**Kick-off memo: floating pipe inspection raft**

Large sewers can rarely be drained for inspection. Contractors want a tethered, unpowered raft that films the pipe above the water and profiles it below. We build to order for single customers, about 40 a year, so equipment must be easy to exchange and repairable with ordinary tools. It is a premium product: reliable recovery matters more than the lowest price.

Targets:

- Work in pipes of 1.8 m bore and up, a quarter to three-quarters full: 450 mm of air above the water at worst. Float in 100 mm of water.
- Go down a round 600 mm manhole in one piece, no longer than 1,200 mm. Weigh under 25 kg.
- Pass channels 750 mm wide on some sites.
- In the open pipe, heel no more than 1° under a 10 N sideways push at lens height.
- Stay afloat when punctured.
- Camera: follow a joint round the pipe without unwinding, look 120° either way from straight ahead, and turn at 25°/s or faster. Its height must drop at least 40 mm by hand with the picture still level. It must survive a 200 N knock on the nose.
- Floodlights: 3,000 lumens in all.
- Scanning sonar: one turn within 1.2 s, in steps of 1° or finer.
- Mate with our surface unit: 48 V, 60 W at the raft, data on the same 7 mm tether, up to 150 m long (5.3 ohms in the supply loop). The tether's anchor must hold its breaking pull, 3,000 N.
- If one side snags while being winched, 800 N along the pipe must not bend the structure. A cheap spare may be used up.
- IP67, in sewage and grit, hosed down daily.

Our shop has CNC mills and lathes, sheet-metal cutting and bending, welding, plastics forming, printers and an electronics bench. Suppliers cover castings, mouldings, forgings, gears, springs, rubber, coatings and circuit boards.

---

**Floating high and steady, yet passing a manhole**

1. **Two hulls.** One 200 mm hull would capsize: its metacentre lies 100 mm above the keel, while the raft's centre of mass is near 175. A flat hull 550 wide and 1,200 long would stay upright but heel about 1.5° under the 10 N push, and the sonar would hang below it, first to hit a ledge. Between two hulls, the sonar lies in open water and above keel level.

2. **Hull size.** Each hull is 200 x 4 PVC pipe, 820 long, with half-ball ends. Together they displace 60 litres against a 19.6 kg raft, which draws about 73 mm. Closed-cell foam tubes fill 20.6 litres of this, which no puncture can flood.

3. **Hulls 620 apart.** The metacentre is then 1.7 m above the centre of mass, so one degree of heel rights with 19.6 x 9.81 x 1.7 x 0.0175 = 5.7 N m. The 10 N push gives 3.5 N m, or 0.6°. With the hulls fixed close enough for the manhole, heel would exceed 2°.

4. **Folding arms.** Unbolting the hulls would leave loose parts in the shaft. Instead, two arms a side form a parallelogram and swing 63° aft. Width falls from 834 to 551 mm over the strakes. With the mast upright, the end view fits a circle of about 568 mm.

5. **Telescopic arms.** A 15 mm bar slides in a 20 x 2 tube and is bolted at one of eight holes, 11.5 apart. The shortest setting makes the raft 673 wide, for the narrow channels.

**What gives way on a snag**

6. **A brace on each front arm.** With 800 N on a hull, an arm locked only at its pivot would carry 800 x 259 mm = 207 N m there. The bar's section at the pivot hole is 477 mm³, so it would see 434 MPa. The brace meets the arm 139 mm from its pivot and leaves 800 x 120 = 96 N m on 523 mm³ at a setting hole: 184 MPa, plus 13 from the brace's own force, against 316's 205. The hull lies 128 mm below the arms, though: 800 x 128 / 400 = 256 N up or down on each arm adds about 93. That makes 290 in all, so the four bars are duplex 2205, which yields at 450. The channel flanges at their pivots take 256 N x 259 mm = 66 N m from each arm. Across a 14 mm thrust washer that is 4.7 kN, which would bend a flange 2 mm thick: stronger ones, which leave room for brace and junction box, have to be worked out.

7. **The brace is the fuse.** At 800 N it carries 207 N m / 90 mm = 2.3 kN. Its inner eye is open through a 5.6 mm throat. The M6 clamp screw, at 5 N m, gives about 4.2 kN x 0.2 x 2 faces = 1.7 kN of friction; spreading the throat should take another 0.6. Then the foot pulls off, the arms trail forward and the hull moves inboard. The spread brace is replaced.

8. **Tether anchor.** A forged M8 eye that breaks at 8 kN sits in the stern crosspiece. Under 3,000 N the 20 x 1.5 tube, spanning 56 mm, sees 42 N m / 327 mm³ = 128 MPa at its drilled section, not counting the welded-in sleeve. A wire stocking and strop keep this pull off the plug.

**Holding the instruments level**

9. **Link mast.** A single hinged post would tip the camera as it came down. Four 120 mm links keep it level, and leaning 54° forward lowers it 49 mm. The head, about 3 kg on a 97 mm lever, asks 2.9 N m. Six shoulder screws each squeeze a disc spring stack to 900 N: 6 x 900 x 0.1 x 9.8 mm = 5.3 N m, even when slimy. With the two lamp screws slackened, it is pushed to height and stays there. Two pins end its travel.

10. **Sonar hanger.** The same links hang the sonar with its axis 37 above the keel, some 36 mm under water.

**Turning a camera in sewage**

11. **Endless rotation.** A cable loop would need unwinding, so a capsule slip ring lies in a hollow, fixed spindle. The barrel turns round it on two 6802 bearings, 24 apart. A 200 N knock across the nose loads the front one with 200 x 119.5 / 24 = 1.0 kN. Makers rate this size from 0.8 to about 1.25 kN static, so the stronger make is needed. The mast is weaker: a sideways knock also twists its head, which puts 200 / 4 + 200 x 210 / (2 x 75) = 330 N across a front link, and 330 N x 60 mm on its 27 mm³ is far past yield. Plates must join the left links to the right ones, front and rear, so that each pair stands as one stiff frame; their thickness, the load on the pivots and room for the leads have to be worked out.

12. **Drives.** Each camera axis has a 12 mm worm gearmotor (0.06 N m, 15 rpm) and an 18:50 gear pair: 32°/s and about 0.15 N m rated, 0.5 at stall. The seals should ask roughly 0.05, to be measured. The worms hold position without brakes. Disc springs let the gears slip at 425 N x 0.1 x 13.9 mm = 0.59 N m (rotation) and 0.54 (pan), above the drives' stall. Pan's 0.04 to spare hangs on an assumed friction of 0.1 and a tenth of the motor's torque lost in the gear pair, so its slip and stall must be measured, and a stiffer spring fitted if it falls short. Gear centres are set 0.1 wide so that teeth cannot bind; with the thinned teeth this leaves about 0.7° of play.

13. **Pan.** The pod runs on two 6700 bearings between fork cheeks, ±135°. Its harness passes through one hollow trunnion.

14. **Sonar scan.** A 400-step motor drives the transducer directly, in 0.9° steps, one turn a second. Starting and stopping rotor, carrier, coil and transducer at each step takes about 5.4e-7 kg m² x 10,000 rad/s² = 0.0054 N m; the motor runs at 0.008 and holds 0.016. Motor and transducer share an oil-filled room, so the shaft needs no seal. A glass-sealed feed-through keeps the electronics dry.

**Power, light and leads**

15. At 60 W the raft draws 1.5 A; 150 m of tether loses 8 V and leaves 40. At the peak, 36 W of floodlights, 12 V x 1.7 A = 20.4 and 4 lost in the converters make 60.4 W, so the power board must be made to dim the lamps then. A two-wire modem sends the data up the same tether. Converters in the junction box make 24 and 12 V, with a resettable fuse for each of six leads. Two bought 18 W lamps give 3,600 lumens. A four-LED light is built into the cap over the camera tube. Lamp leads have a loop behind each floodlight for mast and tilt travel.

**Making 40 a year**

- Hulls: sawn pipe, with domes thermoformed over a half ball. Eighty hulls a year would not repay a moulding tool.
- Frame and arms: sawn 316 tube and channel, and duplex 2205 bar. Rails, crosspieces and channels are TIG welded, with sleeves wherever a screw would crush a tube.
- Links, braces and motor plates: laser-cut 316, flat, with no bends.
- Mast, hanger and clamp blocks: 6061 milled from solid and powder coated. Phenolic washers part them from the stainless links.
- Camera and sonar shells: mostly turned 316, sealing bores and bearing seats cut in one chucking where they must agree. The pod is milled 6061, hard anodised.
- Gears: hobbed from turned blanks.
- Board and camera holders: printed in nylon powder.
- Bought: strakes, handles, bungs, floodlights, motors, slip ring, connectors, glands, seals and fasteners.

**Assembly and service**

1. Fill, close and weld the hulls; leak-test them.
2. Weld the frame; clamp mast base and hanger block to the rails with four shared screws.
3. Fit the box, then arms and braces.
4. Close the sonar, fill it with oil and hang it.
5. Clamp the camera socket between mast head and lamp hood, fit the head to its links, then add the floodlights.
6. Plug in the camera. A dowel finds its hole before O-ring, thread or contacts meet, and one knurled ring locks it.
7. Connect the leads and bolt the hulls under the arms.

To fold, slacken the brace clamps and hull nuts.

**Check against the brief**

| Target | Verdict |
|---|---|
| 450 mm air | Met: 373 mm above water |
| 100 mm water | Met by estimate: 73 mm, about 85 at the bow with trim |
| 600 mm manhole, 1,200 long | Met: 568 circle, about 1,080 long folded |
| Under 25 kg | Met: 19.6 kg estimated, to be weighed |
| 750 mm channel | Met: 673 |
| Heel 1° | Met: 0.6° with hulls 620 apart |
| Afloat when punctured | Met: foam displaces 20.6 litres and the hulls' own PVC about 5, against 19.6 kg |
| Camera range, speed, height | Met: endless, ±135°, 32°/s, 49 mm |
| 200 N knock | Missed sideways: the bearings can carry it, but a steady 200 N would bend the mast's links |
| 3,000 lumens | Met: 3,600 |
| Sonar turn and step | Met: 1 s, 0.9° |
| Profile below water | Open: about 140 mm under each waterline is masked in a 1.8 m pipe, more in wider ones |
| 48 V, 60 W, 150 m | Voltage met: 40 V at the raft. Power just missed: 60.4 W at the peak, until the lamps are dimmed for it |
| Data on the tether | Not shown: the modem has to be tried with the surface unit over 150 m |
| Anchor 3,000 N | Met: 128 MPa in the crosspiece |
| 800 N snag | Missed on paper: the duplex bars bear their 290 MPa, but the channel flanges would bend at the pivots before the brace lets go; once they are stronger, a pull test must show that only the brace gives |
| IP67, grit, daily hosing | To be tested: immersion, water jets, which IP67 doesn't cover, and the seals' wear in grit |
| Exchange and repair | Exchange met: the camera by one ring, the sonar by a plug and four screws. Repair missed inside the sonar: its oil is filled under vacuum, and a way with ordinary tools has to be worked out |
| Price | Not costed |

Still open:

- The 3,000 N is for the anchor, not the arms, which also bend if the raft is dropped on its hulls. The buyer must say what drop it has to survive.
- The hulls mask the sonar above 7° below horizontal, so in a 1.8 m pipe a strip about 140 mm deep under each waterline goes unmeasured. A question for the buyer: may it stay blind, or should longer hanger links lower the sonar past the keels, where it is first to hit a ledge and must be swung up to float in 100 mm of water?
- Folding takes about 10 kg of hulls and arms 231 mm aft, but the raft's centre of mass only 10 x 231 / 19.6 = 118. Seen from the hulls' middle, it moves from about 38 mm ahead to 38 + 231 - 118 = 151. Lifted by short handles near the middle, the folded raft would pitch nose down beside an open shaft. Each grip is therefore open from 11 mm behind the middle to 177 ahead, and its pad ends 3 mm short of the front saddle. Folded, the hand lies against the grip's front end, with the balance point under its front half. Until the raft is weighed and a trial lift confirms this, it is carried folded by its frame or lowered by its eyes.

The model that follows has neither the stronger channels nor the mast plates yet, and I won't release it until it has both and the buyer has answered on the drop and the sonar's strip.

design.py (build123d, millimetres) builds the pieces and their assembly, and ends with product, the parts list, where each made piece names the folder of its shop programs. Its other words: bodies: what moves as one, the first standing still; joins: how the copies of a body hold; joints: a tree, each at 0 in the pose drawn; stops: copies that meet at the end of a range; loops: pins that close a linkage; couples: gears, screws, belts and cables; cables: drawn only; order: each copy with the way it comes from, and how far; show: about six seconds of the product at work; yearly: how many are made in a year; spec: the ratings, loads, sizes and flows of such a product; drives: what moves each axis; tools: tool points with their payload; tolerances: datums, sizes and fits that matter, by piece. Part 1 of 4:

FILE: design.py
"""Tethered twin-pontoon pipe inspection raft: pan-and-rotate camera, floodlights and profiling sonar."""

import math
from typing import NamedTuple

from build123d import *


# ---------------------------------------------------------------- standards
PITCH = {1.6: 0.35, 2: 0.4, 2.5: 0.45, 3: 0.5, 4: 0.7, 5: 0.8, 6: 1, 8: 1.25}
CLEAR = {1.6: 1.8, 2: 2.2, 2.5: 2.7, 3: 3.4, 4: 4.5, 5: 5.5, 6: 6.6, 8: 8.4}
CAP_HEAD = {1.6: (3, 1.5), 2: (3.8, 1.5), 2.5: (4.5, 2), 3: (5.5, 2.5), 4: (7, 3), 5: (8.5, 4), 6: (10, 5)}  # ISO 4762: head, key
BUTTON_HEAD = {3: (5.7, 1.65, 2), 6: (10.5, 3.3, 4)}  # ISO 7380: head, height, key
SUNK_HEAD = {1.6: 3, 2: 4.5}
NUT = {6: (10, 5.2, 7), 8: (13, 6.8, 9)}  # ISO 7040: flats, hexagon, height
WASHER = {5: (5.3, 10, 1), 6: (6.4, 12, 1.6), 8: (8.4, 16, 1.6)}  # ISO 7089
WASHER_T = WASHER[6][2]
THIN_SHEET, THICK_SHEET, BOARD_T = 1.52, 3.42, 1.6
GASKET_T, GASKET_SEAT, GASKET_RIM = 2, 1.3, 1  # closed-cell foam, squeezed 35% when the rim round its seat lands
LEAD_IN, END_PLAY, LIGHT_PRESS, SLIP_FIT = 0.4, 0.1, 0.01, 0.02
MOUTH_L, MOUTH_STEP = 5.8, 0.8  # a housing's mouth is so much wider than its sealing bore, so that the O-ring passes the screw holes untouched
UP, DOWN = (Align.CENTER, Align.CENTER, Align.MIN), (Align.CENTER, Align.CENTER, Align.MAX)


class Holes(NamedTuple):
    """A set of like holes, entered from a plane whose normal points out of the piece."""
    name: str
    face: Plane
    spots: list
    d: float
    depth: float
    pitch: float = 0  # tapped
    through: bool = False
    counterbore: tuple = ()  # diameter, depth
    countersink: float = 0
    reamed: bool = False


class Turned(NamedTuple):
    """A round piece about Z. Outlines run upward as (diameter, z), or (diameter, z, radius) at the end of an arc."""
    outside: list
    inside: list = []
    grooves: list = []  # from, to, diameter of the floor
    recesses: list = []  # the same, inside
    threads: list = []  # male, diameter, pitch, from, to


class Disc(NamedTuple):
    """A disc spring, DIN 2093."""
    bore: float
    d: float
    t: float
    free: float
    fitted: float


def top(z): return Plane((0, 0, z), (1, 0, 0), (0, 0, 1))  # spots are x, y
def under(z): return Plane((0, 0, z), (1, 0, 0), (0, 0, -1))  # x, -y
def right(y): return Plane((0, y, 0), (1, 0, 0), (0, -1, 0))  # x, z
def left(y): return Plane((0, y, 0), (1, 0, 0), (0, 1, 0))  # x, -z
def ahead(x): return Plane((x, 0, 0), (0, 1, 0), (1, 0, 0))  # y, z
def astern(x): return Plane((x, 0, 0), (0, -1, 0), (-1, 0, 0))  # -y, z
def four(x, y, cx=0, cy=0): return [(cx + a * x, cy + b * y) for a in (-1, 1) for b in (-1, 1)]
def polar(r, angle, cx=0, cy=0): return cx + r * math.cos(math.radians(angle)), cy + r * math.sin(math.radians(angle))


def both_sides(name, half, spots, *sizes, **more):
    return [Holes(f"{name}, right", right(-half), spots, *sizes, **more), Holes(f"{name}, left", left(half), [(x, -z) for x, z in spots], *sizes, **more)]


# ---------------------------------------------------------------- hulls
HULL_R, HULL_WALL, HULL_HALF, HULL_Y = 100, 4, 410, 310  # uPVC pipe 200 x 4
HULL_BORE = 2 * (HULL_R - HULL_WALL)
SLEEVE_IN, SLEEVE_OUT = 15, 8  # lap in the tube and in the dome
SLEEVE = Turned([(HULL_BORE - 1.5, -SLEEVE_IN), (HULL_BORE - 0.1, -SLEEVE_IN + 1), (HULL_BORE - 0.1, 0), (HULL_BORE - 1.2, SLEEVE_OUT)],
                [(HULL_BORE - 9, -SLEEVE_IN), (HULL_BORE - 9, SLEEVE_OUT)])
SLEEVE_SLIT = 8  # the sleeve springs into the pipe as extruded, oval or not: the narrowest bore, 190.8, closes the slit by 3.5; the weld over it seals the hull
FOAM_D, FOAM_WALL, FOAM_L = HULL_BORE - 1, 25, 2 * (HULL_HALF - SLEEVE_IN) - 1  # closed cells: the raft floats with both hulls holed
STRAKE_ANGLE, STRAKE_T, STRAKE_BEAD, STRAKE_WRAP, STRAKE_TAPER = 17, 2, 7, 86, 82
HANDLE_X, PAD_L, PAD_W, PAD_T, GRIP_W, GRIP_H, GRIP_ROOM = 83, 226, 84, 3, 24, 38, 193  # the grip spans the raft's centre of mass, 38 ahead of the hulls' middle and 151 when folded
BUNG_X, BUNG_D = -381, 16
HULL_HOLES = Holes("vent", top(HULL_R), [(BUNG_X, 0)], BUNG_D, HULL_WALL + 1, through=True)
SADDLE_L, SADDLE_W, SADDLE_H, SADDLE_WEB = 42, 40, 18, 12
STUD_HOLE = Holes("stud", under(-SADDLE_H - 3), [(0, 0)], 6, SADDLE_H + 3, PITCH[6], True, (17, SADDLE_H + 3 - SADDLE_WEB))

# ---------------------------------------------------------------- frame and arms
TUBE, TUBE_WALL, TUBE_R = 20, 1.5, 2
FRAME_X, FRAME_L, RAIL_Y = 20, 488, 28
FRAME_Z = 2 * HULL_R + SADDLE_H + TUBE / 2
DECK, KEEL = FRAME_Z + TUBE / 2, FRAME_Z - TUBE / 2
EYE_SLEEVE, FOOT_SLEEVE, ARM_SLEEVE = (12, 1.8), (8, 1.2), (10, 1.8)  # diameter and wall of the tubes that keep screws from crushing frame and arms


def sleeve_holes(faces, spots, sleeve):
    """Through a frame tube, countersunk from both sides for welds that are dressed flush."""
    return [Holes("sleeves", face, spots, sleeve[0] + 0.1, TUBE, through=True, countersink=sleeve[0] + 2) for face in faces]


EYE_HOLES = sleeve_holes((right(-TUBE / 2), left(TUBE / 2)), [(0, 0)], EYE_SLEEVE)
EYE_SHANK, BOW_EYE = 32, (29, 5.5, 15, 15.5)  # ring, wire, collar, height of the ring's middle
STERN_EYE = (36, 8, 20, 18)  # the head of DIN 580 M8
GRIP_X, GRIP_L, GRIP_D, TETHER_D = -480, 100, 9, 7  # the wire stocking by which the tether pulls
ARM_APART, PIVOT_OUT = 400, 13
PIVOT_Y = RAIL_Y + TUBE / 2 + PIVOT_OUT
ARM_L, FOLD = HULL_Y - PIVOT_Y, 63
INNER, INNER_R, INNER_TAIL, INNER_L = 15, 0.5, 6, 159  # solid bar; its tail's corners swing 1.4 clear of the channel's back
OUTER_WALL, OUTER_R, OUTER_L, OUTER_TAIL = 2, 2.5, 163, 11
BOLT_AT, BOLT_STEP, PIN_HOLE, CUT_HOLE = 139, 11.5, 6.2, 6.3  # eight settings put the hulls 459 to 620 apart; at the shortest the arms fold 44 degrees, and the raft to 572
PIVOT_D, THRUST_D, THRUST_T = 8, 14, 0.3
INNER_HOLES = [Holes("pivot", top(INNER / 2), [(0, 0)], PIVOT_D, INNER, through=True, reamed=True),
               Holes("settings", top(INNER / 2), [(BOLT_AT - k * BOLT_STEP, 0) for k in range(8)], PIN_HOLE, INNER, through=True)]
OUTER_HOLES = [Holes("stud", top(TUBE / 2), [(0, 0)], PIN_HOLE, OUTER_WALL, through=True),
               Holes("sleeve", under(-TUBE / 2), [(0, 0)], ARM_SLEEVE[0] + 0.1, OUTER_WALL, through=True, countersink=ARM_SLEEVE[0] + 2),
               Holes("bolt", top(TUBE / 2), [(BOLT_AT - ARM_L, 0)], PIN_HOLE, TUBE, through=True)]
BAR_W, BRACE_L, LINK_L = 14, 187, 120
# The braces are the weak links. At 2.3 kN a brace's foot pulls off its clamp screw: 1.7 of friction (5 N m on the screw) and 0.6 to spread its throat.
BRACE_THROAT, SNAG_PULL = 5.6, 800
CHANNEL_L, CHANNEL_W, CHANNEL_H, CHANNEL_WALL, SLOT_OUT = 424, 25, 20, 2, 10
PIVOT_L = CHANNEL_H - 2 * CHANNEL_WALL  # the pivot screw draws the flanges onto this sleeve, which leaves arm and thrust washers 0.4 of play
PIVOT_SLEEVE = Turned([(PIVOT_D - 0.45, 0), (PIVOT_D - 0.05, 0.2), (PIVOT_D - 0.05, PIVOT_L - 0.2), (PIVOT_D - 0.45, PIVOT_L)], [(6.1, 0), (6.1, PIVOT_L)])
CHANNEL_HOLES = Holes("pivots", left(CHANNEL_H / 2), [(x, -PIVOT_OUT) for x in (-ARM_APART / 2, ARM_APART / 2)], PIN_HOLE, CHANNEL_H, through=True)


def brace_angle(fold):
    """The brace's angle to its channel, with the arms swung aft by fold."""
    return math.degrees(math.asin((polar(BOLT_AT, fold)[0] + PIVOT_OUT - SLOT_OUT) / BRACE_L))


def brace_foot(fold):
    """Where the brace meets its channel, from the frame's middle."""
    return ARM_APART / 2 - polar(BOLT_AT, fold)[1] - polar(BRACE_L, brace_angle(fold))[0]


SLOT_W, SLOT_ENDS = 6.5, (brace_foot(FOLD) + 0.25, brace_foot(0) - 0.25)  # the brace's way along the channel

# ---------------------------------------------------------------- mast and sonar hanger
BLOCK_L, BLOCK_W, LINKS_APART = 95, 45, 75
MAST_X, HANGER_X = 114.5, 95.5
BASE_H, BASE_PIVOT, HANGER_H, HANGER_PIVOT = 22, 11, 43, 35
TONGUE_W, TONGUE_H = 2 * RAIL_Y - TUBE - 0.4, 6  # lies between the rails
HEAD_Z, CRADLE_Z = DECK + BASE_PIVOT + LINK_L, KEEL - HANGER_PIVOT - LINK_L
CLAMP_X, CLAMP_SPOT = (MAST_X + HANGER_X) / 2, (13, 11)
MAST_RANGE, STOP_REACH, STOP_D, STOP_L, STOP_OUT = (-40, 54), (14.5, 23), 5, 14, 6  # two pins stop the left links before the floodlights touch anything
SHOULDER_D, SHOULDER_L, SHOULDER_THREAD, SHOULDER_NECK, SHOULDER_HEAD = 8, 12, 11, (4.6, 2.6), (13, 5.5, 4)  # ISO 7379 8 x 12, M6; neck: diameter, length; head: diameter, height, key
LINK_HOLE, FRICTION_WASHER, LINK_SHIM_T, LINK_DISCS = SHOULDER_D + 0.2, (8.4, 15), 1, 6
LINK_SEAT = WASHER_T + THICK_SHEET  # from a block's side to its link's outer face
# Six of the mast's pivots are shoulder screws, tight on their blocks. Each shoulder squeezes its stack of A 16 discs by 1.5, to 900 N, which rub at radii of 5.7 and 4.1:
# 5.3 N m in all when slimy (friction 0.1), 4.5 with the shoulders 0.25 long, and 10.6 dry, which is 90 N at the head. The head asks 2.9 N m.
LINK_DISC = Disc(8.2, 16, 0.9, 1.25, (SHOULDER_L - LINK_SEAT - LINK_SHIM_T) / LINK_DISCS)
LINK_BUSH_L = LINK_SEAT - 0.32  # at the other pivots a bush keeps the link off the thread; it is short, so that the screw still clamps
LINK_BUSH = Turned([(SHOULDER_D - 0.4, 0), (SHOULDER_D, 0.2), (SHOULDER_D, LINK_BUSH_L - 0.2), (SHOULDER_D - 0.4, LINK_BUSH_L)], [(6.1, 0), (6.1, LINK_BUSH_L)])


def pivots(z): return both_sides("pivots", BLOCK_W / 2, [(-LINKS_APART / 2, z), (LINKS_APART / 2, z)], 6, SHOULDER_THREAD + 2, PITCH[6])


def stop_spot(lean, reach):
    """Beside the link that leans toward the block's middle, so far from its pivot."""
    side = math.copysign(1, lean)
    x, z = polar(side * (BAR_W + STOP_D) / 2, -lean, *polar(reach, 90 - lean, -side * LINKS_APART / 2, BASE_PIVOT))
    return x, -z


STOP_HOLES = Holes("stop pins", left(BLOCK_W / 2), list(map(stop_spot, MAST_RANGE, STOP_REACH)), STOP_D - 0.02, STOP_L - STOP_OUT + 0.6, reamed=True)
BASE_HOLES = Holes("clamp screws", top(BASE_H), four(*CLAMP_SPOT, CLAMP_X - MAST_X), CLEAR[6], BASE_H + TONGUE_H, through=True, counterbore=(11, 6.5))
HANGER_HOLES = Holes("clamp screws", top(TONGUE_H), four(*CLAMP_SPOT, CLAMP_X - HANGER_X), 6, 13, PITCH[6])
HEAD_BELOW, HEAD_ABOVE, HEAD_STEP, CAMERA_RISE, SPLIT = 11, 9, -2.5, 23, 0.5
CAMERA_Z, SOCKET_D = HEAD_Z + CAMERA_RISE, 24
HOOD_X, HOOD_R, HOOD_RISE, HOOD_T, HOOD_CORNER, CAP_R, CAP_L = 158, 48, 6, 16, 6, 30, 28
HOOD_SPOT, HOOD_SEAT = (7, 17.5), 10
HEAD_HOLES = Holes("hood screws", top(CAMERA_RISE - SPLIT), four(*HOOD_SPOT, HOOD_X - HOOD_T - CAP_L / 2 - MAST_X), 4, 11, PITCH[4])
HOOD_HOLES = Holes("clamp screws", left(CAP_R), four(*HOOD_SPOT[::-1], 0, HOOD_T + CAP_L / 2), CLEAR[4], CAP_R, through=True, counterbore=(7.5, CAP_R - HOOD_SEAT))
LED_R, LED_ANGLES, LED_ROOM_W, LED_ROOM_H, FACE_T, LENS_D, LENS_T = 33, (22.5, 67.5, 112.5, 157.5), 18, 6, 7, 14, 3
LED_SPOTS = [polar(LED_R, a, 0, HOOD_RISE) for a in LED_ANGLES]
LED_WIRE_SPOT = polar(LED_R, 34, 0, HOOD_RISE)
FACE_SPOTS = [polar(r, a, 0, HOOD_RISE) for r, a in ((41, 0), (16.5, 65), (16.5, 115), (41, 180))]  # 6 mm of gasket lie between each screw's hole and the LEDs' room
FACE_SCREW_HOLES = Holes("face screws", top(0), FACE_SPOTS, CLEAR[2.5], HOOD_T, through=True)
FACE_SCREW_WELLS = Holes("face screws' wells", under(-HOOD_T - CAP_L), [(x, -y) for x, y in FACE_SPOTS[1:3]], CLEAR[2.5], CAP_L, through=True, counterbore=(5.2, CAP_L))  # the middle two lie in the cap
LED_BOARD_HOLES = Holes("board screws", top(-LED_ROOM_H), [polar(LED_R, a, 0, HOOD_RISE) for a in (90, 135)], 2, 5.2, PITCH[2])
LED_GLAND_HOLE = Holes("gland", under(-HOOD_T), [(LED_WIRE_SPOT[0], -LED_WIRE_SPOT[1])], 8, HOOD_T - LED_ROOM_H, PITCH[8], True)
FACE_HOLES = [Holes("windows", top(FACE_T), LED_SPOTS, LENS_D - 2, FACE_T, through=True, counterbore=(LENS_D + 0.5, LENS_T)),
              Holes("face screws", under(0), [(x, -y) for x, y in FACE_SPOTS], 2.5, 4.6, PITCH[2.5])]
LINK_Y = BLOCK_W / 2 + WASHER_T
FLOOD_Y, FLOOD_W, FLOOD_H, FLOOD_DROP, FLOOD_FRONT, FLOOD_T, FLOOD_FINS, LUG_W = 90, 112, 68, 46, 20, 22, 12, 24
FLOOD_WINDOW, FLOOD_PITCH = (90, 49), (30, 24)
LAMP_ARM_L = FLOOD_Y - LUG_W / 2 - LINK_Y - THICK_SHEET
LAMP_ARM = Turned([(13, 0), (14, 0.5), (14, LAMP_ARM_L - 0.5), (13, LAMP_ARM_L)], [(CLEAR[6], 0), (CLEAR[6], LAMP_ARM_L)])
CRADLE_L, CRADLE_T, SONAR_DROP, JAW_X, JAW_L, JAW_H = 90, 16, 26, 18, 44, 19.5
SONAR_Z, SONAR_X, SONAR_D, LINER_T = CRADLE_Z - SONAR_DROP, 141, 30, 1
LINER_BORE, LINER_D = SONAR_D - 0.1, SONAR_D + 2 * LINER_T  # a rubber sleeve, stretched over the sonar
JAW_BORE, JAW_SPOT = LINER_D - 0.2, (15, 19.2)
CRADLE_HOLES = [Holes("jaw screws", under(SPLIT - SONAR_DROP), four(*JAW_SPOT, JAW_X), 3, 7, PITCH[3]),
                Holes("drains", top(CRADLE_T / 2), [(x, 0) for x in (-32, 0, 32)], 4, CRADLE_T + 3, through=True)]
JAW_HOLES = Holes("jaw screws", top(0), four(*JAW_SPOT), CLEAR[3], JAW_H, through=True)

# ---------------------------------------------------------------- sonar, along Z from the back of its collar
SONAR_BORE, SONAR_BACK, BOOT_D, NOSE_D, BOOT_END, TIP_T = 26.4, -89, 42, 26, 52, 5
COLLAR_T, SONAR_FRONT, BOOT_SEAT, BOOT_THREAD, FILLER = 4, 14, 36, 34, 10
BULKHEAD, BULKHEAD_T, OIL_BORE = -22, 7, 26  # all ahead of the bulkhead runs in oil, the stepper too, so its shaft has no seal
FEED_D, FEED_L, FEED_FLANGE, FEED_FLANGE_T, FEED_PINS = 10, 5, 20, 1.5, (0.6, 1.8, 2)  # a glass-sealed feed-through shuts the bulkhead; pins: diameter, pitch, length each side
FEED_GROOVE = (-3.7, -2.3, FEED_D - 1.6)  # from, to, diameter: its O-ring is squeezed 20%
FEED_LEAD_IN = 0.7  # at 30 degrees
STEPPER_S, STEPPER_L, STEPPER_P, STEPPER_PILOT, STEPPER_SHAFT, STEPPER_SHAFT_L, STEPPER_TAPS = 20, 28, 16, 15, 4, 15, 3  # NEMA 8
SONAR_MOUTH = SONAR_BORE + MOUTH_STEP
SONAR_BODY = Turned(
    [(SONAR_D - 0.6, SONAR_BACK), (SONAR_D, SONAR_BACK + 0.3), (SONAR_D, 0), (BOOT_D - 1, 0), (BOOT_D, 0.5), (BOOT_D, COLLAR_T), (BOOT_SEAT - 0.05, COLLAR_T),
     (BOOT_SEAT - 0.05, 7.7), (BOOT_SEAT - 0.65, 8), (BOOT_THREAD, 8), (BOOT_THREAD, SONAR_FRONT - 0.7), (BOOT_THREAD - 1.4, SONAR_FRONT)],
    [(SONAR_MOUTH + 0.6, SONAR_BACK), (SONAR_MOUTH, SONAR_BACK + 0.8), (SONAR_MOUTH, SONAR_BACK + MOUTH_L), (SONAR_BORE, SONAR_BACK + MOUTH_L + 1), (SONAR_BORE, BULKHEAD - BULKHEAD_T),
     (FEED_D, BULKHEAD - BULKHEAD_T), (FEED_D, BULKHEAD - FEED_LEAD_IN), (FEED_D + 2 * LEAD_IN, BULKHEAD), (OIL_BORE, BULKHEAD), (OIL_BORE, SONAR_FRONT - 0.3), (OIL_BORE + 0.6, SONAR_FRONT)],
    grooves=[(4.8, 6.8, BOOT_SEAT - 2.4), (8, 9.5, BOOT_THREAD - 1.5)], threads=[(True, BOOT_THREAD, 1, 9.5, SONAR_FRONT)])
SCAN_PLATE_D, SCAN_PLATE_SPOTS, OIL_WAY_R, OIL_WAY_D = 32.8, [polar(14.6, a) for a in (90, 210, 330)], 11.6, 3
SCAN_PLATE_HOLES = [Holes("motor screws", top(THIN_SHEET), four(STEPPER_P / 2, STEPPER_P / 2), CLEAR[2], THIN_SHEET, through=True),
                    Holes("plate screws", top(THIN_SHEET), SCAN_PLATE_SPOTS, CLEAR[1.6], THIN_SHEET, through=True)]
CAP_SCREW_Z, CAP_FLANGE, CAP_SPIGOT = 3.5, 4, 11
FEED_TAPS = Holes("feed-through screws", top(BULKHEAD), [(-7.6, 0), (7.6, 0)], 2, 4.2, PITCH[2])  # blind
SCAN_PLATE_TAPS = Holes("plate screws", top(SONAR_FRONT), SCAN_PLATE_SPOTS, 1.6, 3.2, PITCH[1.6])
CAP_SCREW_HOLES = both_sides("cap screws", SONAR_D / 2, [(0, SONAR_BACK + CAP_SCREW_Z)], 3.2, 2.5, through=True)
SONAR_CAP = Turned(
    [(SONAR_D - 1, -CAP_FLANGE), (SONAR_D, 0.5 - CAP_FLANGE), (SONAR_D, 0), (SONAR_MOUTH - 0.06, 0), (SONAR_MOUTH - 0.06, MOUTH_L - LEAD_IN), (SONAR_BORE - 0.06, MOUTH_L),
     (SONAR_BORE - 0.06, CAP_SPIGOT - 0.5), (SONAR_BORE - 1.06, CAP_SPIGOT)],
    [(12, -CAP_FLANGE), (12, CAP_SPIGOT)], grooves=[(7.2, 9.2, SONAR_BORE - 2.4)], threads=[(False, 12, 1, -CAP_FLANGE, CAP_SPIGOT)])
SONAR_CAP_HOLES = [*both_sides("cap screws", SONAR_MOUTH / 2, [(0, CAP_SCREW_Z)], 3, 4.5, PITCH[3]), Holes("holder screws", top(CAP_SPIGOT), [(0, -8.5), (0, 8.5)], 2, 3.7, PITCH[2])]
FILLER_L, FILLER_SEAT, FILLER_LEAD_IN = 7, FILLER + 0.3, 1  # the seat of the tip's O-ring clears the tap, and its mouth leads the ring in at 17 degrees, ISO 3601-2
TIP_GROOVE = (-FILLER_LEAD_IN - 1.5, -FILLER_LEAD_IN, FILLER_SEAT - 1.6)  # from, to, diameter: its O-ring lies past the lead-in, squeezed 20%
FILLER_FOOT, FILLER_STEP = BOOT_END - FILLER_L, BOOT_END + TIP_GROOVE[0]
BOOT = Turned(
    [(BOOT_D - 0.6, COLLAR_T), (BOOT_D, COLLAR_T + 0.3), (BOOT_D, 19), (NOSE_D, 28), (NOSE_D, BOOT_END)],
    [(BOOT_SEAT + 0.7, COLLAR_T), (BOOT_SEAT + 0.05, COLLAR_T + 0.6), (BOOT_SEAT + 0.05, 8.3), (BOOT_THREAD, 8.3), (BOOT_THREAD, 15), (BOOT_THREAD, 17.5), (31, 17.5), (21, 24), (21, FILLER_FOOT),
     (FILLER, FILLER_FOOT), (FILLER, FILLER_STEP), (FILLER_SEAT, FILLER_STEP), (FILLER_SEAT, BOOT_END - FILLER_LEAD_IN), (FILLER_SEAT + 0.6, BOOT_END)],
    recesses=[(15, 17.5, BOOT_THREAD + 0.2)], threads=[(False, BOOT_THREAD, 1, 8.3, 15), (False, FILLER, 1, FILLER_FOOT, FILLER_STEP)])
TIP = Turned([(FILLER - 1.4, -FILLER_L), (FILLER, 0.7 - FILLER_L), (FILLER, TIP_GROOVE[0]), (FILLER_SEAT - 0.1, TIP_GROOVE[1]), (FILLER_SEAT - 0.1, 0),
              (NOSE_D, 0), (NOSE_D, TIP_T - 2), (NOSE_D - 4, TIP_T, 2)],
             grooves=[TIP_GROOVE], threads=[(True, FILLER, 1, -FILLER_L, TIP_GROOVE[0])])
SONAR_LEAD_D, TAG_D, TAG_L, TAG_AT, TAG_LEAN = 5.5, 7, 26, (-84, 0, 91), 34  # the bright sleeve on the sonar's lead
SPONGE_T, SPONGE_BORE, SPONGE_SLOT = 4, 9, 4.6  # 1.6 cm3 of closed cells behind the stepper give way as the oil warms: 0.4 cm3 in 30 K
COIL_Z, COIL_D, COIL_BORE, COIL_T, COIL_GAP = SONAR_FRONT + THIN_SHEET, 18, 9, 3, 0.3
CARRIER_Z, CARRIER_HUB, CARRIER_D, CARRIER_L, PIEZO_Z, PIEZO_D, PIEZO_FLAT = COIL_Z + 0.5, 5.8, 16, 28, 21, 10, 4.5
CARRIER = Turned([(COIL_BORE - 0.9, 0), (COIL_BORE - 0.1, LEAD_IN), (COIL_BORE - 0.1, CARRIER_HUB), (CARRIER_D, CARRIER_HUB), (CARRIER_D, CARRIER_L - 0.5), (CARRIER_D - 1, CARRIER_L)],
                 [(STEPPER_SHAFT + 0.02, 0), (STEPPER_SHAFT + 0.02, CARRIER_L)])
CARRIER_FLAT_Z = PIEZO_Z - PIEZO_D / 2 - 2
CARRIER_HOLE = Holes("set screw", left(CARRIER_D / 2), [(0, -8.3)], 3, CARRIER_D / 2 - 1, PITCH[3], True)
HOLDER_Z, HOLDER_L, HOLDER_RING, HOLDER_MIDDLE = SONAR_BACK + CAP_SPIGOT, 48, 2, 25
HOLDER_HOLES = Holes("foot screws", top(HOLDER_RING), SONAR_CAP_HOLES[2].spots, CLEAR[2] + 0.2, HOLDER_RING, through=True)
SONAR_BOARD, SONAR_BOARD_SPOTS = (34, 22), [(-14, -7), (14, -7)]
SONAR_PLUGS = {"supply and bus": (-12.5, 3), "stepper": (12, 4.5), "transceiver": (12, -0.5)}
HOLDER_WAY, HOLDER_NOTCH = (19, 3), (-6, 6, 8)  # for the transceiver's leads: a hole from the board, and a notch (place, width, depth) from the feed-through

# ---------------------------------------------------------------- junction box
BOX_X, BOX_L, BOX_W, BOX_H, BOX_WALL, BOX_R, BOX_POST, LEDGE_H, LEDGE_Y, LID_H = -120, 130, 80, 50, 5, 5, 13, 15, 22, 12
ROOM_R, LID_CHAMFER = 6, 1
BRIDGE_L, HEAT_PAD = 44, (40, 40, 3.5)  # the converters' 4 W pass through a gap pad into a bridge between the ledges
LID_SPOTS, FOOT_X = four(BOX_L / 2 - BOX_POST / 2, BOX_W / 2 - BOX_POST / 2), 25
POWER_BOARD, POWER_X, POWER_SPOT, SPACER_H = (88, 62), -4, (40, 26.5), 3
POWER_PLUGS = {"camera": (39, -13), "right floodlight": (39, 1), "sonar": (39, 14), "left floodlight": (6, 26), "auxiliary light": (30, 26), "tether": (-39, 0), "modem": (-22, 26)}
GLAND_Z, TETHER_Z, PLATE_T, PLATE_W, PLATE_H, PLATE_R = 22, 28, 10, 78, 54, 3
PLATE_SPOT = (BOX_W / 2 - BOX_POST / 2, 10)
BOX_TOP_HOLES = [Holes("lid screws", top(BOX_H), LID_SPOTS, 4, 7, PITCH[4]), Holes("board screws", top(LEDGE_H), four(*POWER_SPOT, POWER_X), 3, 7, PITCH[3])]
FOOT_HOLES = Holes("foot screws", under(0), four(FOOT_X, RAIL_Y), 5, 10.5, PITCH[5])
FRONT_GLANDS = Holes("front glands", ahead(BOX_L / 2), [(y, GLAND_Z) for y in (-20, 0, 20)], 12, BOX_WALL + 4, 1.5, True)
SIDE_GLANDS = Holes("side glands", left(BOX_W / 2), [(x, -TETHER_Z) for x in (-8, 16)], 12, BOX_WALL, 1.5, True)  # aft of the folded brace's clamp screw
STERN_HOLES = [Holes("tether leads", astern(-BOX_L / 2), [(0, TETHER_Z)], 12, BOX_WALL, through=True),
               Holes("plate screws", astern(-BOX_L / 2), four(*PLATE_SPOT, 0, TETHER_Z), 4, 7.5, PITCH[4])]
LID_HOLES = Holes("lid screws", top(LID_H), LID_SPOTS, CLEAR[4], LID_H, through=True, counterbore=(7.5, 6))
PLATE_HOLES = [Holes("tether socket", top(PLATE_T), [(0, 0)], 16, PLATE_T, 1.5, True), Holes("plate screws", top(PLATE_T), four(*PLATE_SPOT), CLEAR[4], PLATE_T, through=True, counterbore=(7.5, 4.2))]
PLATE_SEAL = (23.2, 1.2)
RAIL_HOLES = sleeve_holes((top(TUBE / 2), under(-TUBE / 2)), [(BOX_X - FRAME_X + x, 0) for x in (-FOOT_X, FOOT_X)], FOOT_SLEEVE)

# ---------------------------------------------------------------- camera, along Z from the barrel's seam
CAMERA_X, CAMERA_D, BARREL_BORE, BARREL_DEEP, FORK_ROOT, FORK_GAP, PAN_Z, PAN_POSE = 224, 56, 51.6, 33, 35, 30, 73, 13
BARREL_MOUTH = BARREL_BORE + MOUTH_STEP
SOCKET_L, PLUG_FACE, PLUG_D, COUPLING, PILOT_D, PILOT_L = 120, -40, 16, 28, 26.6, 6
KEY_R, KEY_D, KEY_L, KEY_OUT = 10, 2, 14, 8  # the dowel must find its hole 8 from home: before the O-ring enters (7), the lock ring catches (5) or the contacts meet (4)
SOCKET_INSERT, PLUG_INSERT, INSERT_FLAT = (10.9, -23, -13), (9.9, -12.8, -2), 0.5  # diameter, from, to; a set screw on its flat clocks each to the dowel
SOCKET = Turned(
    [(SOCKET_D - 1, -SOCKET_L), (SOCKET_D, 0.5 - SOCKET_L), (SOCKET_D, -5), (PILOT_D, -5), (PILOT_D, -0.3), (PILOT_D - 0.6, 0)],
    [(12, -SOCKET_L), (12, 10 - SOCKET_L), (11, 10 - SOCKET_L), (11, -13), (PLUG_D, -13), (PLUG_D, -0.8), (PLUG_D + 0.6, 0)], threads=[(False, 12, 1, -SOCKET_L, 10 - SOCKET_L)])
SOCKET_HOLES = [Holes("dowel", top(0), [(0, KEY_R)], KEY_D + 0.1, KEY_OUT + 0.5), Holes("insert's set screw", right(-SOCKET_D / 2), [(0, -18)], 3, 7, PITCH[3], True)]
LOCK_RING = Turned([(30, -8), (31, -7.5), (31, 10.5), (30, 11)], [(SOCKET_D + 0.2, -8), (SOCKET_D + 0.2, -5), (COUPLING, -5), (COUPLING, 11)],
                   recesses=[(-5, -1, COUPLING + 0.2)], threads=[(False, COUPLING, 1, -1, 11)])
LOCK_KNURL = (-3, 9)  # from, to: a grip for wet fingers
ROLL_BEARING, ROLL_Z, SPACER_L = (15, 24, 5), -21, 19  # two 6802, 24 apart, bear 250 N across the camera's nose
SEAL_D, SEAL_OD, SEAL_T, NECK_D, NECK_Z = 17, 23, 4, 28, -27
ROLL_END, INNER_LAND, OUTER_LAND = ROLL_Z + 2 * ROLL_BEARING[2] + SPACER_L, 17.6, 21.5
MODULE, GEAR_TEETH, PINION_TEETH, BACKLASH, GEAR_W, PINION_W, PINION_L, PINION_HUB = 0.5, 50, 18, 0.04, 3, 3.5, 7, 7.6
MESH_PLAY = 0.1  # the motors stand this much further out, so that the teeth run free wherever a motor plate settles on its screws
GEAR_D, PINION_D, CENTRES = MODULE * (GEAR_TEETH + 2), MODULE * (PINION_TEETH + 2), MODULE * (GEAR_TEETH + PINION_TEETH) / 2 + MESH_PLAY
# Both gears are held by friction. Greased (0.10 to 0.13), they slip above the drives' 0.5 N m and before the motors' gearboxes suffer.
ROLL_DISC = Disc(11.2, 22.5, 0.6, 1.4, 0.8)  # C 22.5: 425 N at radii of 8.2 and 5.7 slip at 0.59 to 0.77 N m
PAN_DISC = Disc(8.2, 16, 0.6, 1.05, 0.7)  # B 16: 410 N at radii of 9 and 4.1 slip at 0.54 to 0.70 N m
SHIM_T, ROLL_GEAR_L, ROLL_GEAR_BORE, CLIP_T = 0.5, 6.5, 11, 0.8
CLIP_Z, SPINDLE_END, SPINDLE_BORE = ROLL_END + ROLL_GEAR_L + ROLL_DISC.fitted + SHIM_T, 18, 7
SLIP_D, SLIP_L, SLIP_STUB, SLIP_FLATS, SLIP_STUB_L = 7.9, 15, 4, 3, 3.5  # the slip ring lies in the spindle's end; a notch in the motor plate turns its rotor
SLIP_Z, SEAT_D = SPINDLE_END - SLIP_L, ROLL_BEARING[0] + LIGHT_PRESS
SPINDLE = Turned(
    [(PLUG_D - 1, PLUG_FACE - 12), (PLUG_D - 0.05, PLUG_FACE - 11.2), (PLUG_D - 0.05, PLUG_FACE), (PILOT_D - 0.6, PLUG_FACE), (PILOT_D, PLUG_FACE + 0.3), (PILOT_D, PLUG_FACE + PILOT_L),
     (COUPLING, PLUG_FACE + PILOT_L + 0.7), (COUPLING, NECK_Z - 1.5), (COUPLING - 1.4, NECK_Z - 0.8), (SEAL_D, NECK_Z - 0.8), (SEAL_D, ROLL_Z - 0.6), (SEAL_D - 0.4, ROLL_Z),
     (SEAT_D, ROLL_Z), (SEAT_D, ROLL_END - 0.6), (SEAT_D - 0.6, ROLL_END - 0.3), (ROLL_GEAR_BORE - 0.04, ROLL_END - 0.3), (ROLL_GEAR_BORE - 0.04, SPINDLE_END - 0.3), (ROLL_GEAR_BORE - 0.64, SPINDLE_END)],
    [(10, PLUG_FACE - 12), (10, PLUG_FACE - 2), (SPINDLE_BORE, PLUG_FACE - 2), (SPINDLE_BORE, SLIP_Z), (SLIP_D + 0.1, SLIP_Z), (SLIP_D + 0.1, SPINDLE_END)],
    grooves=[(PLUG_FACE - 7, PLUG_FACE - 5, PLUG_D - 2.4), (CLIP_Z, CLIP_Z + 0.9, ROLL_GEAR_BORE - 0.6)], threads=[(True, COUPLING, 1, PLUG_FACE + PILOT_L, NECK_Z - 0.8)])
SPINDLE_HOLES = [Holes("dowel", under(PLUG_FACE), [(0, -KEY_R)], KEY_D - 0.02, KEY_L - KEY_OUT, reamed=True),
                 Holes("insert's set screw", right(-PLUG_D / 2), [(0, PLUG_FACE - 9.2)], 2, 3.2, PITCH[2], True)]
CAP_END, GRUB_Z, GRUB_ANGLES = 11, 3, (20, 160, 270)  # unevenly spaced, so that the fork goes on one way only
REAR_CAP = Turned(
    [(NECK_D - 1, NECK_Z), (NECK_D, NECK_Z + 0.5), (NECK_D, -13), (46, -8.5), (CAMERA_D, -1, 8.2), (CAMERA_D, 0), (BARREL_MOUTH - 0.06, 0), (BARREL_MOUTH - 0.06, MOUTH_L - LEAD_IN),
     (BARREL_BORE - 0.06, MOUTH_L), (BARREL_BORE - 0.06, CAP_END - 0.6), (BARREL_BORE - 0.8, CAP_END)],
    [(SEAL_OD + 0.6, NECK_Z), (SEAL_OD, NECK_Z + LEAD_IN), (SEAL_OD, NECK_Z + SEAL_T), (OUTER_LAND, NECK_Z + SEAL_T), (OUTER_LAND, ROLL_Z), (ROLL_BEARING[1], ROLL_Z),
     (ROLL_BEARING[1], CAP_END - LEAD_IN), (ROLL_BEARING[1] + 0.8, CAP_END)],
    grooves=[(7.2, 9.2, BARREL_BORE - 2.4)], recesses=[(ROLL_END, ROLL_END + 0.9, ROLL_BEARING[1] + 1)])


def grub_holes(name, d, *sizes):
    return [Holes(name, Plane((*polar(d / 2, a), GRUB_Z), (0, 0, 1), (*polar(1, a), 0)), [(0, 0)], *sizes) for a in GRUB_ANGLES]


GRUB_HOLES, DIMPLES = grub_holes("set screw", CAMERA_D, 3, 2.4, PITCH[3], True), grub_holes("dimple", BARREL_MOUTH, 3.1, 0.95)
POST_R, POST_L, POST_THREAD, DECK_R = 21, 8, 4, 24.6  # four standoffs carry motor plate and drive board side by side
ROLL_PLATE_SPOTS, DRIVE_SPOTS = ([polar(POST_R, a) for a in angles] for angles in ((0, 90), (205, 335)))
REAR_CAP_HOLES = Holes("standoffs", top(CAP_END), ROLL_PLATE_SPOTS + DRIVE_SPOTS, 2, POST_THREAD + 0.7, PITCH[2])
DRIVE_EDGE, DRIVE_PLUGS = -4.5, {"slip ring": (6, -8.4), "roll motor": (-7, -8.4), "pan motor": (-4.4, -19.8), "pod": (4, -19.8)}
SPACER = Turned([(23.3, 0), (23.9, 0.3), (23.9, SPACER_L - 0.3), (23.3, SPACER_L)], [(OUTER_LAND, 0), (OUTER_LAND, SPACER_L)])
INNER_SPACER = Turned([(INNER_LAND - 0.6, 0), (INNER_LAND, 0.3), (INNER_LAND, SPACER_L - 0.3), (INNER_LAND - 0.6, SPACER_L)], [(15.1, 0), (15.1, SPACER_L)])
ROLL_GEAR = Turned([(INNER_LAND - 0.2, 0), (INNER_LAND, 0.1), (INNER_LAND, ROLL_GEAR_L - GEAR_W), (GEAR_D, ROLL_GEAR_L - GEAR_W), (GEAR_D, ROLL_GEAR_L)],
                   [(ROLL_GEAR_BORE + 0.6, 0), (ROLL_GEAR_BORE, 0.3), (ROLL_GEAR_BORE, ROLL_GEAR_L)])
MOTOR_W, MOTOR_H, MOTOR_CAN, MOTOR_ENCODER, MOTOR_SHAFT, MOTOR_FLAT, MOTOR_BOSS, MOTOR_APART = 12, 10, 15, 6, 3, 2.5, 4, 9  # 12 mm gearmotor face
WORM_BOX, MOTOR_SHAFT_L, ROLL_PINION_Z, PAN_PINION_Z, ROLL_MESH = 16, 8.5, 9.3, 1.9, 45
ROLL_MOTOR_AT, ROLL_PLATE_EDGE = polar(CENTRES, ROLL_MESH), -4
PINION = Turned([(PINION_D, 0), (PINION_D, PINION_W), (PINION_HUB, PINION_W), (PINION_HUB, PINION_L - 0.3), (PINION_HUB - 0.6, PINION_L)], [(MOTOR_SHAFT + 0.02, 0), (MOTOR_SHAFT + 0.02, PINION_L)])
PINION_HOLE = Holes("set screw", left(PINION_HUB / 2), [(0, -(PINION_W + PINION_L) / 2)], 2, PINION_HUB / 2 - 1, PITCH[2], True)
ROLL_PLATE_HOLES = Holes("motor screws", under(0), [(ROLL_MOTOR_AT[0] + x, -ROLL_MOTOR_AT[1]) for x in (-MOTOR_APART / 2, MOTOR_APART / 2)], CLEAR[1.6], THIN_SHEET, through=True, countersink=SUNK_HEAD[1.6] + 0.1)
FORK = Turned([(CAMERA_D, 0), (CAMERA_D, PAN_Z), (0, PAN_Z + CAMERA_D / 2, CAMERA_D / 2)],
              [(BARREL_MOUTH + 0.6, 0), (BARREL_MOUTH, 0.8), (BARREL_MOUTH, MOUTH_L), (BARREL_BORE, MOUTH_L + 1), (BARREL_BORE, BARREL_DEEP), (0, BARREL_DEEP)])
PAN_BEARING, TRUNNION_SEAT, FLANGE_D, FLANGE_T, WIRE_Y, WIRE_D = (10, 15, 3), 24, 24, 2, 20, 5
JOURNAL_D, TRUNNION_L, TRUNNION_BODY, BODY_DEEP, FACE_GLAND, PLUG_THREAD = PAN_BEARING[0] - SLIP_FIT, 16.5, 12.5, 8.2, 0.75, 5.6
TRUNNION_SPOTS = [(-9.3, 0), (9.3, 0)]
TRUNNION_STEPS = [(TRUNNION_BODY + 2.5, FACE_GLAND), (TRUNNION_BODY, BODY_DEEP)]  # diameter, depth: on each step lies an O-ring, which is squeezed only as the flange lands
WIRE_BORE = Holes("wire way", under(BARREL_DEEP), [(0, WIRE_Y)], WIRE_D, PAN_Z - BARREL_DEEP - 5)
TRUNNION_BORE = Holes("trunnion", right(-CAMERA_D / 2), [(0, PAN_Z)], PAN_BEARING[0] + 0.1, (CAMERA_D - FORK_GAP) / 2, through=True, counterbore=(FLANGE_D + 0.5, CAMERA_D / 2 - TRUNNION_SEAT))
TRUNNION_TAPS = Holes("trunnion screws", right(-TRUNNION_SEAT), [(x, PAN_Z) for x, _ in TRUNNION_SPOTS], 2, 5, PITCH[2])
TRUNNION = Turned([(JOURNAL_D - 0.8, -TRUNNION_L), (JOURNAL_D, 0.8 - TRUNNION_L), (JOURNAL_D, FACE_GLAND - BODY_DEEP), (TRUNNION_BODY - 0.63, FACE_GLAND - BODY_DEEP),
                   (TRUNNION_BODY - 0.03, FACE_GLAND - BODY_DEEP + 0.3), (TRUNNION_BODY - 0.03, 0), (FLANGE_D, 0), (FLANGE_D, FLANGE_T - 0.3), (FLANGE_D - 0.6, FLANGE_T)],
                  [(WIRE_D + 1.6, -TRUNNION_L), (WIRE_D, 0.8 - TRUNNION_L), (WIRE_D, FLANGE_T - PLUG_THREAD), (6, FLANGE_T - PLUG_THREAD), (6, FLANGE_T)],
                  threads=[(False, 6, PITCH[6], FLANGE_T - PLUG_THREAD, FLANGE_T)])  # the harness is drawn through the open trunnion, which a screw then shuts
TRUNNION_HOLES = [Holes("flange screws", top(FLANGE_T), TRUNNION_SPOTS, CLEAR[2], FLANGE_T, through=True, countersink=SUNK_HEAD[2]),
                  Holes("wire way", right(-TRUNNION_BODY / 2), [(0, WIRE_Y - TRUNNION_SEAT)], WIRE_D, TRUNNION_BODY / 2 - 1.5, through=True)]
HUB_SEAT, HUB_PIN_D, HUB_PIN_IN, HUB_HEAD_D, HUB_HEAD_T = 22, 3, 3.5, 11, 1.5  # a headed pin through the cheek centres the pan hub
HUB_SPOTS, HUB_PIN_L = [polar(3.3, a) for a in (90, 250)], HUB_SEAT - FORK_GAP / 2 + HUB_PIN_IN  # its two screws fit one way only
HUB_PIN = Turned([(HUB_PIN_D - 1, -HUB_PIN_L), (HUB_PIN_D - SLIP_FIT, 1 - HUB_PIN_L), (HUB_PIN_D - SLIP_FIT, 0), (HUB_HEAD_D, 0), (HUB_HEAD_D, HUB_HEAD_T)])
HUB_PIN_HOLES = Holes("hub screws", top(HUB_HEAD_T), HUB_SPOTS, 2.1, HUB_HEAD_T, through=True)
HUB_HOLES = [Holes("hub pin", left(CAMERA_D / 2), [(0, -PAN_Z)], HUB_PIN_D, (CAMERA_D - FORK_GAP) / 2, through=True, counterbore=(HUB_HEAD_D + 0.2, CAMERA_D / 2 - HUB_SEAT), reamed=True),
             Holes("hub screws", left(HUB_SEAT), [(y, -PAN_Z - x) for x, y in HUB_SPOTS], 2.1, HUB_SEAT - FORK_GAP / 2, through=True)]

# ---------------------------------------------------------------- camera pod, about the pan axis, its lid up
POD_FRONT, POD_BACK, POD_W, POD_H, POD_TAIL_R, POD_NOSE_R, POD_BEVEL = 27, -26.5, 52, 28, 12, 2, 0.8
POD_ROOM, POD_FLOOR, POD_LEDGE, POD_LID_T, LID_SPIGOT = (-20.3, 19, 45, 4), 2, -4, 3, 1  # room: from, to, width, corner; the lid's spigot lines the two bearings up
POD_RIM = POD_H / 2 - POD_LID_T
SPIGOT_PLAY = 0.04  # a side; the walls of the room and of the lid's spigot are each held to half of it
CORD_D, CORD_OUT, CORD_W, CORD_DEEP = 1, 0.3, 1.6, 0.75  # the lid's O-ring, and its groove round the room
BOSS_D, BOSS_H, WIPER_D, WIPER_T, WIPER_SEAT = 18, 6, 16, 1.2, 0.3  # the cheeks keep the wipers in; with the pod out of the fork, wiper and O-ring lift out
RING_BORE, RING_H, LAND_BORE, LAND_T, RING_LEAD_IN = 12.5, 1.8, 10.3, 0.7, 0.2  # the O-ring is squeezed 16% and fills 78% of its groove; water presses it on the land
BEARING_Z = BOSS_H - PAN_BEARING[2]
POD_LEDGE_Y, POD_LEDGE_X, PAN_PLATE_EDGE, POD_LED_Y, POD_LED_D, WINDOW_D, WINDOW_T = 16.5, 8.5, 3.5, 16, 10, 14, 2
IMAGER_S, IMAGER_T, IMAGER_LENS_D, IMAGER_LENS_L = 12, 4, 9, 7  # the board camera sits behind the pod board and looks through it; its lens barrel is its pilot in the pod
POD_SPOTS = [(x, s * y) for x, y in ((-24, 12), (23.3, 22.5)) for s in (-1, 1)]
PAN_MOTOR_AT, LEDGE_SCREW_Y = (-0.8 * CENTRES, -0.6 * CENTRES), 19.3
PLATE_SPOTS, MOUNT_SPOTS = ([(x, s * LEDGE_SCREW_Y) for s in (-1, 1)] for x in (0, 6))
POD_HOLES = [Holes("lid screws", top(POD_RIM), POD_SPOTS, 2, 5.6, PITCH[2]), Holes("plate screws", top(POD_LEDGE), PLATE_SPOTS, 2, 4.3, PITCH[2]),
             Holes("holder screws", top(POD_LEDGE), MOUNT_SPOTS, 2, 4.3, PITCH[2])]
POD_WINDOWS = [Holes("lens pilot", ahead(POD_FRONT), [(0, 0)], IMAGER_LENS_D + 0.03, POD_FRONT - POD_ROOM[1], through=True, counterbore=(WINDOW_D + 0.5, WINDOW_T), reamed=True),
               Holes("lamp windows", ahead(POD_FRONT), [(-POD_LED_Y, 0), (POD_LED_Y, 0)], POD_LED_D - 2, POD_FRONT - POD_ROOM[1] + 1, through=True, counterbore=(POD_LED_D + 0.2, WINDOW_T))]
POD_LID_HOLES = Holes("lid screws", top(0), POD_SPOTS, CLEAR[2], POD_LID_T, through=True, countersink=SUNK_HEAD[2])
PAN_HUB_L = FORK_GAP / 2 - POD_H / 2 + BOSS_H
PAN_GEAR_Z, SPIGOT_D, CLUTCH_D, CLUTCH_T, DISC_SEAT = PAN_HUB_L + 0.5, 8, 20, 0.8, 0.5  # the gear bears on the rim of the hub's flange, outside the spring's diameter
DISC_Z = PAN_GEAR_Z + GEAR_W - DISC_SEAT

PAN_HUB_END = DISC_Z + PAN_DISC.fitted
PAN_HUB = Turned([(JOURNAL_D - 0.6, 0), (JOURNAL_D, 0.3), (JOURNAL_D, PAN_HUB_L), (11.4, PAN_HUB_L), (11.4, PAN_GEAR_Z), (CLUTCH_D, PAN_GEAR_Z), (CLUTCH_D, PAN_GEAR_Z + CLUTCH_T),
                  (SPIGOT_D - 0.04, PAN_GEAR_Z + CLUTCH_T), (SPIGOT_D - 0.04, PAN_HUB_END - 0.3), (SPIGOT_D - 0.64, PAN_HUB_END)])
PAN_HUB_HOLES = [Holes("hub pin", under(0), [(0, 0)], HUB_PIN_D, HUB_PIN_IN + 0.3, reamed=True), Holes("cheek screws", under(0), HUB_SPOTS, 2, 4.2, PITCH[2]),
                 Holes("finger screws", top(PAN_HUB_END), [(-2.2, 0), (2.2, 0)], 2, 4.2, PITCH[2])]
PAN_GEAR = Turned([(GEAR_D, 0), (GEAR_D, GEAR_W)],
                  [(CLUTCH_D + LEAD_IN, 0), (CLUTCH_D + LEAD_IN, CLUTCH_T), (PAN_DISC.d, CLUTCH_T), (PAN_DISC.d, CLUTCH_T + 0.2), (SPIGOT_D, CLUTCH_T + 0.2),
                   (SPIGOT_D, GEAR_W - DISC_SEAT), (PAN_DISC.d + LEAD_IN, GEAR_W - DISC_SEAT), (PAN_DISC.d + LEAD_IN, GEAR_W)])
PAN_RANGE, PAN_STOP, FINGER_D, FINGER_R, FINGER_W = 135, 138, 12, 11.5, 4  # a finger on the hub meets a tongue of the motor plate: the encoder's home, and the harness's guard
PAN_PLATE_HOLES = Holes("motor screws", under(0), [(PAN_MOTOR_AT[0], -PAN_MOTOR_AT[1] + y) for y in (-MOTOR_APART / 2, MOTOR_APART / 2)], CLEAR[1.6], THIN_SHEET, through=True, countersink=SUNK_HEAD[1.6] + 0.1)
POD_BOARD, POD_BOARD_DROP, POD_PLUGS = (37, 21), 1, {"harness": (-14.4, 0), "pan motor": (14.4, 0), "camera": (-9.3, -4)}
POD_BOARD_SPOTS, POD_BOARD_HOLE = [(-10, 9), (10, 9)], 2.4  # across, and below the lens
# The camera holder's square pocket clocks the board camera to half a degree. Two screws draw the board over it, and two more hold the feet on the pod's ledges.
MOUNT_FRONT, MOUNT_WALL, MOUNT_LIP, MOUNT_POCKET = POD_ROOM[1] - BOARD_T, 1.1, 1, IMAGER_S + 0.1  # its back is open, for the lead and the pan gear
MOUNT_BAR, MOUNT_BOSS, MOUNT_FOOT = 2.6, 5, (13.6, 4.4, 2.5)  # the bar's and the bosses' depth; a foot's length, width and height
MOUNT_HOLES = [Holes("foot screws", top(POD_LEDGE + MOUNT_FOOT[2]), MOUNT_SPOTS, CLEAR[2] + 0.2, MOUNT_FOOT[2], through=True),
               Holes("board screws", ahead(MOUNT_FRONT), [(y, -z) for y, z in POD_BOARD_SPOTS], 1.7, MOUNT_BOSS, through=True)]
RELIEF_D, RELIEF_H, RELIEF_DEEP = 12, 4.5, 2.2  # in the pod's front wall, for the heads of the board's screws
RELIEFS = [(POD_ROOM[1] + RELIEF_DEEP - RELIEF_D / 2, y, z) for y, z in MOUNT_HOLES[1].spots]


# ================================================================ features
def spun(points):
    """The solid that an outline of (radius, z) gives about Z."""
    with BuildPart() as solid:
        with BuildSketch(Plane.XZ):
            with BuildLine():
                for a, b in zip(points[-1:] + points, points):
                    if a[:2] != b[:2]:
                        RadiusArc(a[:2], b[:2], -b[2]) if len(b) > 2 else Line(a[:2], b[:2])
            make_face()
        revolve(axis=Axis.Z)
    return solid.part


def ring(bore, d, z0, z1):
    return spun([(bore / 2, z0), (d / 2, z0), (d / 2, z1), (bore / 2, z1)])


def revolved(shape):
    """A turned piece with its grooves and recesses."""
    inside = shape.inside or [(0, shape.outside[0][1])]
    if inside[-1][0] == 0 and shape.outside[-1][0]:
        inside = inside + [(0, shape.outside[-1][1])]
    with BuildPart() as piece:
        add(spun([(d / 2, *rest) for d, *rest in shape.outside + inside[::-1]]))
        for z0, z1, d in shape.grooves:
            add(ring(d, d + 8, z0, z1), mode=Mode.SUBTRACT)
        for z0, z1, d in shape.recesses:
            add(ring(0, d, z0, z1), mode=Mode.SUBTRACT)
    return piece.part


def drill(*sets):
    """Cuts sets of holes into the piece that is being built. A blind thread has two pitches of core hole under it, and the drill's point."""
    for holes in sets:
        r, core = holes.d / 2, (holes.d - holes.pitch) / 2
        side = [(r, -holes.depth)]
        if holes.countersink:
            side += [(r, r - holes.countersink / 2), (holes.countersink / 2, 0)]
        elif holes.counterbore:
            side += [(r, -holes.counterbore[1]), (holes.counterbore[0] / 2, -holes.counterbore[1]), (holes.counterbore[0] / 2, 0)]
        else:
            side += [(r, 0)]
        end = -holes.depth - 2 * holes.pitch
        floor = [(0, -holes.depth)] if holes.through else [(0, end - 0.6 * core), (core, end), (core, -holes.depth)]
        tool = spun(floor + side + [(0, 0)])
        for spot in holes.spots:
            add(holes.face.location * Pos(spot) * tool, mode=Mode.SUBTRACT)


def square_tube(side, wall, r, x0, x1):
    with BuildPart() as tube:
        with BuildSketch(ahead(x0)):
            RectangleRounded(side, side, r)
            RectangleRounded(side - 2 * wall, side - 2 * wall, r - wall, mode=Mode.SUBTRACT)
        extrude(amount=x1 - x0)
    return tube.part
